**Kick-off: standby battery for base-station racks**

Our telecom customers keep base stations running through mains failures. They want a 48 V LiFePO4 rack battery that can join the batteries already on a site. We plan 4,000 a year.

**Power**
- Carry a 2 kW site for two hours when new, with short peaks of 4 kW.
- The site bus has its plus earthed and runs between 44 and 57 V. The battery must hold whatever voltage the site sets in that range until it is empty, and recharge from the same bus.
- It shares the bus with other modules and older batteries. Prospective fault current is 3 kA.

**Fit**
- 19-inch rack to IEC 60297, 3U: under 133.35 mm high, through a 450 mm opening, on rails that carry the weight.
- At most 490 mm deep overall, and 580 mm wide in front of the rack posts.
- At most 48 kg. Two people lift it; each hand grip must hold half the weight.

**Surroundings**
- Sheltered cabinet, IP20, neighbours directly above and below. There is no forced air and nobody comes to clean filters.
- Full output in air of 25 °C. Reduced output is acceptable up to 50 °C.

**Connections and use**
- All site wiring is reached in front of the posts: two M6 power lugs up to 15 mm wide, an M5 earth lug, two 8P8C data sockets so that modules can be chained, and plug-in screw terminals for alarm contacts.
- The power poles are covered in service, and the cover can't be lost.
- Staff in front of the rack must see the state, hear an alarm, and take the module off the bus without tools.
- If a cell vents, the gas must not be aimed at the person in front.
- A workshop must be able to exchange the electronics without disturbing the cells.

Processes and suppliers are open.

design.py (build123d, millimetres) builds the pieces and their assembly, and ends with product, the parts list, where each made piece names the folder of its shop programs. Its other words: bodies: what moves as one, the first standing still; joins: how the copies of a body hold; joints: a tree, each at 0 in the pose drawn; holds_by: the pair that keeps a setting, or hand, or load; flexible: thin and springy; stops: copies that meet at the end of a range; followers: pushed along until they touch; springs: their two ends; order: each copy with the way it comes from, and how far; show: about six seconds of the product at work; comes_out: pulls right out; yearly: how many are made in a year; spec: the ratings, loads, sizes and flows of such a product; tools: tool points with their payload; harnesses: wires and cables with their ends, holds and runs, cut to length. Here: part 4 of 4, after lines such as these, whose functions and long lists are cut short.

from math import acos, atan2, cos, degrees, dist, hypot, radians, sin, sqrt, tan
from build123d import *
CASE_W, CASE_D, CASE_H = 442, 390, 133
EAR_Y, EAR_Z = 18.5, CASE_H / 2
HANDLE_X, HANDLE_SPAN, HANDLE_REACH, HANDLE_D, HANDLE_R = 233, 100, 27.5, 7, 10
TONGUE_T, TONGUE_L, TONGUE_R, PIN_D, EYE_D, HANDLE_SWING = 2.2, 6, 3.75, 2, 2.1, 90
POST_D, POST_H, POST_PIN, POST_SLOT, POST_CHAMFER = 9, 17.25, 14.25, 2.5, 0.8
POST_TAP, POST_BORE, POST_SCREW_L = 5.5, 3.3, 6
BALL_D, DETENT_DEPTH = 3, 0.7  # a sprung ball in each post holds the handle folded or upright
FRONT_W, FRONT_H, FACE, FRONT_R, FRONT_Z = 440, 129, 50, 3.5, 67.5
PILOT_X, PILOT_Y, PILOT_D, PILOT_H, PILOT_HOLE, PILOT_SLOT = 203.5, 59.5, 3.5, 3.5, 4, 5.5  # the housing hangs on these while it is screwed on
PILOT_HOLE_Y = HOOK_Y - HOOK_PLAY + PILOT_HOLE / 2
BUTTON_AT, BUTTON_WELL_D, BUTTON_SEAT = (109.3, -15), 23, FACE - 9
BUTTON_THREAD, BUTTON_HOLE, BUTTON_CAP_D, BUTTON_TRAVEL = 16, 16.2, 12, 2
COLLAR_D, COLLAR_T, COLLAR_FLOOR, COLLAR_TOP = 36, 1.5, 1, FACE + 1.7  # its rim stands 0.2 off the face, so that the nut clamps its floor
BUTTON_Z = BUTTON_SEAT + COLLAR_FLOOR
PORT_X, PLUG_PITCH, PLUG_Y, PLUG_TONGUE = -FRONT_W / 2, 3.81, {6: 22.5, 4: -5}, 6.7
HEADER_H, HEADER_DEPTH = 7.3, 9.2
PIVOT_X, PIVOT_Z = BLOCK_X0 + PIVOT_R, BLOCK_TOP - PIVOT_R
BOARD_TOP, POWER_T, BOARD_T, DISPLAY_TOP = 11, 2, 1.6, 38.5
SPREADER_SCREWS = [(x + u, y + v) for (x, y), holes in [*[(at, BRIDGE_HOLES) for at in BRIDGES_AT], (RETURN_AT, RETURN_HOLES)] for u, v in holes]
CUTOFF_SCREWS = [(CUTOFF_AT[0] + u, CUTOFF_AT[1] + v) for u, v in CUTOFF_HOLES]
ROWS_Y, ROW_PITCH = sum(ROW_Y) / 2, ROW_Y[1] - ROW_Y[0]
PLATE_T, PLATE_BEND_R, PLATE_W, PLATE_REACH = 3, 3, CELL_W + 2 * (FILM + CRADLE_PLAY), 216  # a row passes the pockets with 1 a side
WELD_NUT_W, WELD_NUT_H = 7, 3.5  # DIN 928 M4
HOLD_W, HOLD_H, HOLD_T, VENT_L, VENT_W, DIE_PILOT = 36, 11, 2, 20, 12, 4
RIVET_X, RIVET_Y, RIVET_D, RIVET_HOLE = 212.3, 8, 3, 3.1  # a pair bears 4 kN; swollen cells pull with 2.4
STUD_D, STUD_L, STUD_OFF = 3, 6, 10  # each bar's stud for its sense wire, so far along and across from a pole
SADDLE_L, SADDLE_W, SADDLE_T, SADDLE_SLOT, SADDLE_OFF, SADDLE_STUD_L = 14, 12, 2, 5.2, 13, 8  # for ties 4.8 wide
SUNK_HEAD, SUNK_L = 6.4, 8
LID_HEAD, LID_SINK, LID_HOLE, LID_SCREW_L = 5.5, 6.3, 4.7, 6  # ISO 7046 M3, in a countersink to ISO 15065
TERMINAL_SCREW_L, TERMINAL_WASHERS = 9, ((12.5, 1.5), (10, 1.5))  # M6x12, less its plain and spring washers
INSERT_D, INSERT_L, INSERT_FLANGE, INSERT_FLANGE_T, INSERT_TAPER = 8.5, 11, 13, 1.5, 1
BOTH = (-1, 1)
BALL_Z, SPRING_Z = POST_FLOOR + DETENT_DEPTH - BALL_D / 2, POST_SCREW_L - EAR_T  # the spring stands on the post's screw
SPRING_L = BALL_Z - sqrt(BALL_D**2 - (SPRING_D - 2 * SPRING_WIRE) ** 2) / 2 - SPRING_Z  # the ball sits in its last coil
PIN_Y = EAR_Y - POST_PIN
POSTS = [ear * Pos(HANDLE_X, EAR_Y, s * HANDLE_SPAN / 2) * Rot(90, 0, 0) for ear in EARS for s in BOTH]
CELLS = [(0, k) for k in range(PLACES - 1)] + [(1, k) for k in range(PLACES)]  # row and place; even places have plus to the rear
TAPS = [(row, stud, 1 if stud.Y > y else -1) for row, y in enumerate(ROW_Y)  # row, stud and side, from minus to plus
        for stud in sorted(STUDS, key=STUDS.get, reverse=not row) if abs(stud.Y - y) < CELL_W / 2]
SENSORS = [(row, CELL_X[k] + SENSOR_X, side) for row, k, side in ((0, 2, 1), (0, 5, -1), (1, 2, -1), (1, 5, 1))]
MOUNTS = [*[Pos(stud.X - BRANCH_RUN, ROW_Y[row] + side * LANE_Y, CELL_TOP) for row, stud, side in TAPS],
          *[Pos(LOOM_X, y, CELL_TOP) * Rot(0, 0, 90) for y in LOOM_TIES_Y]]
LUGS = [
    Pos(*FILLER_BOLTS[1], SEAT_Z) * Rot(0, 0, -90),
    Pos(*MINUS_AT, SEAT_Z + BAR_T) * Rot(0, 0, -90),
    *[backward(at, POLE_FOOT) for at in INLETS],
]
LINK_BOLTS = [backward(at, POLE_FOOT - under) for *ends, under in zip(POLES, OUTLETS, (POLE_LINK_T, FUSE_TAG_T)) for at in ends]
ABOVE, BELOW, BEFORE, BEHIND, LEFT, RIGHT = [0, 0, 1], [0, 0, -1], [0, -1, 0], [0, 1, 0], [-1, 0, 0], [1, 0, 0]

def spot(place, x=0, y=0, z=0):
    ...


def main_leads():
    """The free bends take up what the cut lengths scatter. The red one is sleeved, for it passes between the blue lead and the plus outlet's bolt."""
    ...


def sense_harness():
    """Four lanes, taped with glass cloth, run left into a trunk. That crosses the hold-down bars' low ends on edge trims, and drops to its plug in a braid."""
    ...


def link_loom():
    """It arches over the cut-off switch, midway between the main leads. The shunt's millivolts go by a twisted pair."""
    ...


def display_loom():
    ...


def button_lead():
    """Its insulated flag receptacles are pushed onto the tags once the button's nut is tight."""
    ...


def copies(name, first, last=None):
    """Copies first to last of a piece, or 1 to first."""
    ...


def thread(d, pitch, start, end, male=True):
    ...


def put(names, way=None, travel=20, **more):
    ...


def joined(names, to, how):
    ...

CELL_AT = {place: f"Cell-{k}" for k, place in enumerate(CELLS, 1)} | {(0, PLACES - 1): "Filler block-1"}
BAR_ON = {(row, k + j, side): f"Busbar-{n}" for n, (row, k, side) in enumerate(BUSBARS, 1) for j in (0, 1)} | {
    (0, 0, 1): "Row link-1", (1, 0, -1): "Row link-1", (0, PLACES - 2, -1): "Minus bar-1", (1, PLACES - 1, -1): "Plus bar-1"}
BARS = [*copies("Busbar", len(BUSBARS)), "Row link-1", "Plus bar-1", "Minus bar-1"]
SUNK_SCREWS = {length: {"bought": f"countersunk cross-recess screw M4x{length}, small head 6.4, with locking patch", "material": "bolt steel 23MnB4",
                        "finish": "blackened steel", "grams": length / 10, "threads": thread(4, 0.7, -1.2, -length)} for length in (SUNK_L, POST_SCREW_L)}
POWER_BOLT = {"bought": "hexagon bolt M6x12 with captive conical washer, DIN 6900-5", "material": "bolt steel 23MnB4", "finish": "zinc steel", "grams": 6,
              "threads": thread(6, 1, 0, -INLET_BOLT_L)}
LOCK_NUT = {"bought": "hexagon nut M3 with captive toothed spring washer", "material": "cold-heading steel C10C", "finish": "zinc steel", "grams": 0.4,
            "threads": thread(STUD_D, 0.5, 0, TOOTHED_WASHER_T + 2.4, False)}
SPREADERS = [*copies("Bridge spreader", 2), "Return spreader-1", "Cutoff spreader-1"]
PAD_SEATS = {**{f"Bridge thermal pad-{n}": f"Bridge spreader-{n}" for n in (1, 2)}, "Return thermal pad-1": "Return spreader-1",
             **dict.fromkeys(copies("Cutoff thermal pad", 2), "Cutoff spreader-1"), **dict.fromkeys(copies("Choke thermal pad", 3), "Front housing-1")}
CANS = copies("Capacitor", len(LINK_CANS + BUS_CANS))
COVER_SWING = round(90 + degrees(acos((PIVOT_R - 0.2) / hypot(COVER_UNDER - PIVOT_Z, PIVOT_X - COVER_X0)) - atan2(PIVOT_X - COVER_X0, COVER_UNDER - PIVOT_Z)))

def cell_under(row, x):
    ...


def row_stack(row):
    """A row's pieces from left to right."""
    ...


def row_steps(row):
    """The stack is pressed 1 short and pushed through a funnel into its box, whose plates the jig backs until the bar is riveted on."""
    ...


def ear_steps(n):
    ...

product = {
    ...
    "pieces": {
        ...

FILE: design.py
        **{f"Header {n}": {"bought": f"plug-in terminal block 3.81, {n} ways, 8 A", "material": "PA6", "finish": "#5cb865 plastic", "grams": 0.3 * n} for n in PLUG_Y},
        **{f"Plug {n}": {"bought": f"plug-in terminal block 3.81, {n} ways, 8 A", "material": "PA6", "finish": "#5cb865 plastic", "grams": 0.75 * n} for n in PLUG_Y},
        "Capacitor": {"bought": "low-impedance electrolytic capacitor 390 uF 100 V, 16 x 25, 2.5 A ripple for 10000 h at 105 C", "material": "aluminium 1050-H14",
                      "finish": "#2b2118 plastic", "grams": 7.5},
        "Lid screw": {"bought": "countersunk cross-recess screw M3x6, ISO 7046, with locking patch", "material": "bolt steel 23MnB4", "finish": "blackened steel",
                      "grams": 0.4, "threads": thread(3, 0.5, (3 - LID_SINK) / 2, -LID_SCREW_L)},
        "Ear screw": SUNK_SCREWS[SUNK_L],
        "Post screw": SUNK_SCREWS[POST_SCREW_L],
        "Pole screw": {"bought": "pan head terminal screw M6x12 with captive spring and plain washers, JIS B 1188", "material": "bolt steel 23MnB4",
                       "finish": "zinc steel", "grams": 6, "threads": thread(6, 1, 0, -TERMINAL_SCREW_L)},
        "Inlet bolt": POWER_BOLT,
        "Link bolt": POWER_BOLT,
        "Earth screw": {"bought": "pan head screw M5x10 with captive spring and plain washers, JIS B 1188", "material": "bolt steel 23MnB4",
                        "finish": "zinc steel", "grams": 4, "threads": thread(5, 0.8, 0, -8)},
        "Front screw": {"bought": "ISO7045 M4x8", "finish": "blackened steel"},
        "Row screw": {"bought": "ISO7045 M4x10"},
        "Spreader screw": {"bought": "ISO10642 M3x10"},
        "Board screw": {"bought": "ISO7045 M3x8"},  # with a locking patch, as the block and clamp screws
        "Clamp screw": {"bought": "ISO7045 M3x8"},
        "Block screw": {"bought": "ISO7045 M3x8"},
        "Fuse bolt": {"bought": "ISO4762 M6x14"},
        "Conical washer": {"bought": "conical spring washer DIN 6796 M6", "material": "spring steel", "finish": "zinc steel", "grams": 1.4},
        "Insert": {"bought": "flanged knurled heat-set insert M6, for a tapered hole of 8.5", "material": "brass C360", "finish": "nickel", "grams": 3,
                   "threads": thread(6, 1, 0, -INSERT_L, False)},
        "Handle rivet": {"bought": f"RIVET {PIN_D}x{POST_D}", "material": "stainless steel 304", "finish": "stainless steel"},
        "Row rivet": {"bought": f"RIVET {RIVET_D}x{HOLD_T + PLATE_T}", "material": "cold-heading steel C10C", "finish": "zinc steel"},
        "Detent ball": {"bought": "BALL 3"},
        "Toothed washer": {"bought": "serrated lock washer DIN 6798 A M4, pressed flat", "material": "spring steel", "finish": "zinc steel", "grams": 0.1},
        "Sense stud": {"bought": f"STUD M{STUD_D}x{STUD_L}"},
        "Sense nut": LOCK_NUT,
        "Saddle stud": {"bought": f"STUD M{STUD_D}x{SADDLE_STUD_L}"},
        "Saddle nut": LOCK_NUT,
        "Ledge nut": {"bought": "square weld nut DIN 928 M4", "material": "cold-heading steel C10C", "finish": "steel", "grams": 1,
                      "threads": thread(4, 0.7, 0, WELD_NUT_H, False)},
        "Front nut": {"bought": "CLINCH M4"},
        "Ear nut": {"bought": "CLINCH M4"},
        "Lid nut": {"bought": "CLINCH M3"},
    },
    "bodies": {"case": ["Tray-1"], "left handle": ["Handle-1"], "right handle": ["Handle-2"], "cover": ["Terminal cover-1"], "button": ["Button cap-1"],
               **{f"plug {n}": [f"Plug {n}-1"] for n in PLUG_Y}, **{f"detent {n}": [f"Detent ball-{n}"] for n, _ in enumerate(POSTS, 1)}},
    "joins": [
        # Spot and projection welds
        *joined(copies("Lifting pocket", 2) + copies("Ledge", 2), "Tray-1", "weld"),
        *joined(copies("Ledge nut", 6), "Ledge-1", "weld"),
        *joined(copies("Ledge nut", 7, 12), "Ledge-2", "weld"),
        # Nuts and studs clinch themselves into the sheet
        *joined(copies("Front nut", 6) + copies("Ear nut", 4) + copies("Lid nut", 4) + copies("Saddle stud", 4), "Tray-1", "press"),
        *[[f"Sense stud-{n}", bar, "press"] for n, bar in enumerate(BARS, 1)],
        # Liners, spacers, strips, trims, tie mounts, pads, labels and the buzzer's membrane are self-adhesive
        *[[f"Floor liner-{n}", f"Cradle-{n}", "glue"] for n in (1, 2)],
        *[[f"Floor liner-{row + 1}", CELL_AT[row, k], "glue"] for row, k in CELLS],
        *joined(copies("Hold-down bar", 2), "Top liner-1", "glue"),
        *[[a, b, "glue"] for row in (0, 1) for a, b in zip(row_stack(row), row_stack(row)[1:])],
        *[[f"Side liner-{2 * row + n}", CELL_AT[row, k], "glue"] for row, k in CELLS for n in (1, 2)],
        *[[f"Hold-down strip-{n}", f"Hold-down bar-{n}", "glue"] for n in (1, 2)],
        *[[name, f"Hold-down bar-{n}", "glue"] for n in (1, 2) for name in copies("Edge trim", 2 * n - 1, 2 * n)],
        *[[f"Tie mount-{n}", cell_under(int(at.Y > ROWS_Y), at.X), "glue"] for n, at in enumerate(map(spot, MOUNTS), 1)],
        *[[f"Thermistor-{n}", cell_under(row, x), "glue"] for n, (row, x, _) in enumerate(SENSORS, 1)],  # with epoxy
        ["Window trim-1", "Tray-1", "clamp"],
        *joined(["Warning label-1", "Hot-surface label-1", "Buzzer membrane-1"], "Front housing-1", "glue"),
        *[[pad, seat, "glue"] for pad, seat in PAD_SEATS.items()],
        # Laser welds
        *[[f"Cradle-{n}", plate, "weld"] for n in (1, 2) for plate in copies("End plate", 2 * n - 1, 2 * n)],
        *[[bar, CELL_AT[row, k], "weld"] for (row, k, _), bar in BAR_ON.items()],
        *[[f"Tap fuse-{n}", f"Ring terminal-{n}", "crimp"] for n, _ in enumerate(TAPS, 1)],
        *[[f"Lug sleeve-{n}", f"Lug-{n}", "press"] for n, _ in enumerate(LUGS, 1)],  # shrunk on
        *joined(copies("Insert", 3), "Filler block-1", "press"),  # melted in
        *joined(copies("Pole", 2), "Terminal block-1", "press"),
        *joined(copies("Inlet terminal", 2) + copies("Outlet terminal", 2), "Power board-1", "press"),
        *[[f"Choke winding-{n}", f"Choke {piece}-{n}", "glue"] for n in (1, 2, 3) for piece in ("core", "washer")],  # by the winding's varnish
        *joined([*copies("Green LED", 7), "Red LED-1", "Buzzer-1"], "Display board-1", "solder"),
        *joined(["Data socket-1", "Header 6-1", "Header 4-1"], "Management board-1", "solder"),
        *joined([*CANS, *copies("Choke winding", 3)], "Power board-1", "solder"),
    ],
    "joints": [
        *[{"name": f"{side} handle", "type": "hinge", "on": "case", "moves": f"{side} handle", "at": [sx * HANDLE_X, PIN_Y, EAR_Z], "axis": [0, 0, -sx],
           "range": [0, HANDLE_SWING], "holds_by": [f"Detent ball-{2 * n}", f"Handle-{n}"]} for n, side, sx in zip((1, 2), ("left", "right"), BOTH)],
        *[{"name": f"detent {n}", "type": "slide", "on": "case", "moves": f"detent {n}", "at": list(spot(post, z=BALL_Z)), "axis": BEHIND,
           "range": [0, DETENT_DEPTH]} for n, post in enumerate(POSTS, 1)],
        {"name": "cover", "type": "hinge", "on": "case", "moves": "cover", "at": [PIVOT_X, -PIVOT_Z, FRONT_Z], "axis": [0, 0, -1], "range": [0, COVER_SWING],
         "holds_by": ["Terminal cover-1", "Terminal block-1"]},
        {"name": "button", "type": "slide", "on": "case", "moves": "button", "at": [BUTTON_AT[0], -BUTTON_Z, FRONT_Z + BUTTON_AT[1]], "axis": BEHIND,
         "range": [0, BUTTON_TRAVEL]},
        *[{"name": f"plug {n}", "type": "slide", "on": "case", "moves": f"plug {n}", "at": [PORT_X, -BOARD_TOP - HEADER_H / 2, FRONT_Z + y], "axis": LEFT,
           "range": [0, PLUG_TONGUE + 1.3], "comes_out": True, "holds_by": [f"Plug {n}-1", f"Header {n}-1"]} for n, y in PLUG_Y.items()],
    ],
    "stops": [
        *[{"joint": f"{side} handle", "at": at, "between": [f"Handle-{n}", f"Handle post-{2 * n}"]} for n, side in ((1, "left"), (2, "right")) for at in (0, HANDLE_SWING)],
        {"joint": "cover", "at": COVER_SWING, "between": ["Terminal cover-1", "Terminal block-1"]},
        {"joint": "button", "at": BUTTON_TRAVEL, "between": ["Button cap-1", "Button body-1"]},
        *[{"joint": f"plug {n}", "at": 0, "between": [f"Plug {n}-1", f"Header {n}-1"]} for n in PLUG_Y],
    ],
    "followers": [{"joint": f"detent {n}", "between": [f"Detent ball-{n}", f"Handle-{(n + 1) // 2}"], "toward": -1} for n, _ in enumerate(POSTS, 1)],
    "springs": [{"copy": f"Detent spring-{n}", "from": ["case", list(spot(post, z=SPRING_Z))], "to": [f"detent {n}", list(spot(post, z=SPRING_Z + SPRING_L))]}
                for n, post in enumerate(POSTS, 1)],
    # Cell string, 48 V 100 A: plus bar, 150 A fuse and red lead, minus bar and blue lead, to the inlet terminals J2 and J3 of the power board.
    # Site bus, 44 to 57 V, 100 A and 4.8 kW at most: the earthed plus pole by its link, the live minus pole by its own fuse, to the outlet terminals J4 and J5.
    # Earth: M5 screw on the housing's bare pad; screws on toothed washers bond tray, end plates and hold-down bars, bare countersinks the lid and ears.
    # Sixteen taps, 90 mA while balancing, and four thermistor pairs: sense harness to J2 of the management board. Each tap has a 1 A fuse on its bar.
    # 12 V 0.3 A, the shunt's pair and the converter's control lines: link loom from J1 of the power board to J1 of the management board.
    # Lamps and buzzer, 3.3 V 60 mA: display loom from J3 of the management board. Button, 57 V 0.5 mA: its lead to J6 of the power board.
    # Poles, earth screw, data sockets and the two signal plugs are wired on site.
    "harnesses": [*main_leads(), sense_harness(), link_loom(), display_loom(), button_lead()],
    "order": [
        put("Tray-1"),
        put(copies("Front nut", 6), BEHIND, 3),
        put(copies("Saddle stud", 4), BEFORE, 10),
        put(copies("Ear nut", 2) + copies("Lid nut", 2), RIGHT, 5),
        put(copies("Ear nut", 3, 4) + copies("Lid nut", 3, 4), LEFT, 5),
        put("Lifting pocket-1", RIGHT),
        put("Lifting pocket-2", LEFT),
        {"group": "left ledge", "steps": [put("Ledge-1"), put(copies("Ledge nut", 6), ABOVE)]},
        put("@left ledge", RIGHT),
        {"group": "right ledge", "steps": [put("Ledge-2"), put(copies("Ledge nut", 7, 12), ABOVE)]},
        put("@right ledge", LEFT),
        put("Window trim-1", LEFT),
        put(copies("Lead saddle", 4), BEHIND),
        put(copies("Saddle nut", 4), BEHIND),
        {"group": "filler", "steps": [put("Filler block-1"), put(copies("Insert", 3), ABOVE, 35)]},
        *row_steps(0),
        *row_steps(1),
        *[{"group": f"bar {n}", "steps": [put(bar), put(f"Sense stud-{n}", BELOW)]} for n, bar in enumerate(BARS, 1)],
        *[put(f"@row {n}", ABOVE, 140) for n in (2, 1)],  # 18 kg at most, hung by its eyes
        put(copies("Toothed washer", 12), ABOVE, 30),
        put(copies("Row screw", 12), ABOVE, 30),
        *[put(f"@bar {n + 1}", ABOVE, 30) for n in range(len(BARS))],  # the cells become a string only when all steel is screwed down
        put([*copies("Thermistor", 4), *copies("Tie mount", len(MOUNTS)), *copies("Edge trim", 4)], ABOVE),
        *[{"group": f"tap {n}", "steps": [put(f"Ring terminal-{n}"), put(f"Tap fuse-{n}", [0, -side, 0])]} for n, (*_, side) in enumerate(TAPS, 1)],
        *[put(f"@tap {n + 1}", ABOVE) for n in range(len(TAPS))],
        put(copies("Sense nut", len(TAPS)), ABOVE),
        put("Top liner-1", ABOVE),
        *[{"group": f"lug {n}", "steps": [put(f"Lug-{n}"), put(f"Lug sleeve-{n}", way)]} for n, way in enumerate((BEFORE, BEFORE, RIGHT, RIGHT), 1)],
        {"group": "terminal", "steps": [put("Terminal block-1"), put(copies("Pole", 2), BEFORE, 50)]},
        {"group": "display", "steps": [put("Display board-1"), put([*copies("Green LED", 7), "Red LED-1", "Buzzer-1"], BEFORE)]},
        {"group": "management", "steps": [put("Management board-1"), put(["Data socket-1", "Header 6-1", "Header 4-1"], BEFORE)]},
        *[{"group": f"choke {n}", "steps": [put(f"Choke core-{n}"), put(f"Choke winding-{n}", in_place="wound"), put(f"Choke washer-{n}", BEHIND)]}
          for n in (1, 2, 3)],
        {"group": "converter", "steps": [
            put("Power board-1"),
            put(CANS, BEFORE),
            *[put(f"@choke {n}", BEFORE, 30) for n in (1, 2, 3)],
            put([*copies("Inlet terminal", 2), *copies("Outlet terminal", 2)], BEHIND),
        ]},
        {"group": "front", "steps": [
            put("Front housing-1"),
            put("@terminal", BEFORE, 60),
            put(copies("Block screw", 2), BEFORE, 40),
            put("Button collar-1", BEFORE, 40),
            put(["Button body-1", "Button cap-1"], BEFORE, 40),
            put("Button nut-1", BEHIND, 45),
            put("Buzzer membrane-1", BEHIND, 55),
            put("@display", BEHIND, 55),
            put(copies("Board screw", 2), BEHIND, 50),
            put(copies("Loom clamp", 2), BEHIND, 40),
            put(copies("Clamp screw", 2), BEHIND, 45),
            put("@management", path=[[4, 0, 0], [0, 45, 0]]),
            put(copies("Board screw", 3, 6), BEHIND),
            put(SPREADERS, BEHIND, 40),
            put(copies("Spreader screw", len(SPREADER_SCREWS + CUTOFF_SCREWS)), BEHIND, 40),
            put(list(PAD_SEATS), BEHIND, 45),
            put("@converter", BEHIND, 45),
            put([*copies("Board screw", 7, 20), "Pole link-1", "Fuse-2"], BEHIND),
            *[put(f"@lug {n}", BEHIND) for n in (3, 4)],
            put([*copies("Inlet bolt", 2), *copies("Link bolt", len(LINK_BOLTS))], BEHIND),  # 5 N m, on the bench
        ]},
        put("@front", path=[[0, 0, PILOT_HOLE_Y - PILOT_Y], [0, -40, 0]]),  # the main leads go ahead of it through the left window
        put(copies("Toothed washer", 13, 18), BEFORE, 60),
        put(copies("Front screw", 6), BEFORE, 60),
        put("@lug 2", ABOVE, 40),
        put("Conical washer-3", ABOVE, 40),
        put("Fuse bolt-3", ABOVE, 50),  # minus first: it is the cell monitor's ground, and the sense plug follows it
        put("@lug 1", path=[[0, 0, 3], [0, -70, 0], [0, 0, 40]]),  # under the hold-down bar; the red lead is laid over the blue one
        put("Fuse-1", ABOVE, 40),  # last, so that the circuit is open while a spanner is on the leads
        put(copies("Conical washer", 2), ABOVE, 40),
        put(copies("Fuse bolt", 2), ABOVE, 50),
        put("Lid-1", ABOVE),
        put(copies("Lid screw", 2), LEFT),
        put(copies("Lid screw", 3, 4), RIGHT),
        *ear_steps(1),  # the ears cover the lid's front screws
        *ear_steps(2),
        put([*copies("Pole screw", 2), "Earth screw-1", "Warning label-1", "Hot-surface label-1"], BEFORE, 30),
        put("Terminal cover-1", BEFORE),
        put([f"Plug {n}-1" for n in PLUG_Y], LEFT),
    ],
    "show": [
        {"move": {"left handle": HANDLE_SWING, "right handle": HANDLE_SWING}, "seconds": 1},
        {"move": {"left handle": 0, "right handle": 0}, "seconds": 1},
        {"move": {"cover": COVER_SWING, "plug 6": 8, "plug 4": 8}, "seconds": 1.2},
        {"move": {"cover": 0, "plug 6": 0, "plug 4": 0}, "seconds": 1.2},
        {"move": {"button": BUTTON_TRAVEL}, "seconds": 0.4},
        {"move": {"button": 0}, "seconds": 0.3},
        {"light": True, "seconds": 1},
    ],
    "spec": {
        "size": [2 * (HANDLE_X + HANDLE_REACH) + HANDLE_D, CASE_D + COLLAR_TOP, CASE_H],
        "grams": 43100,
        "volts": 48, "amps": 100, "watts": 4800, "ka": 3, "cooling": "AN", "ip": 20,
        "watts_lost": 215,  # at 100 A: about half in the converter, the rest in cells, fuses and leads
        "mates": [["Rack ear-1", "rack 19"], ["Pole-1", "M6"], ["Pole-2", "M6"], ["Front housing-1", "M5"], ["Data socket-1", "RJ45"], ["Lug-1", "lug M6"]],
        "swap": {"pull": BEFORE, "grip": "Handle-1", "live": False, "tools": True},
        # Each pocket carries half the module, and so does each handle when it is lifted off its back
        "loads": [*[{"on": name, "newtons": 210, "way": BEFORE} for name in copies("Handle", 2)],
                  *[{"on": name, "newtons": 210, "way": ABOVE} for name in copies("Lifting pocket", 2)]],
    },
}
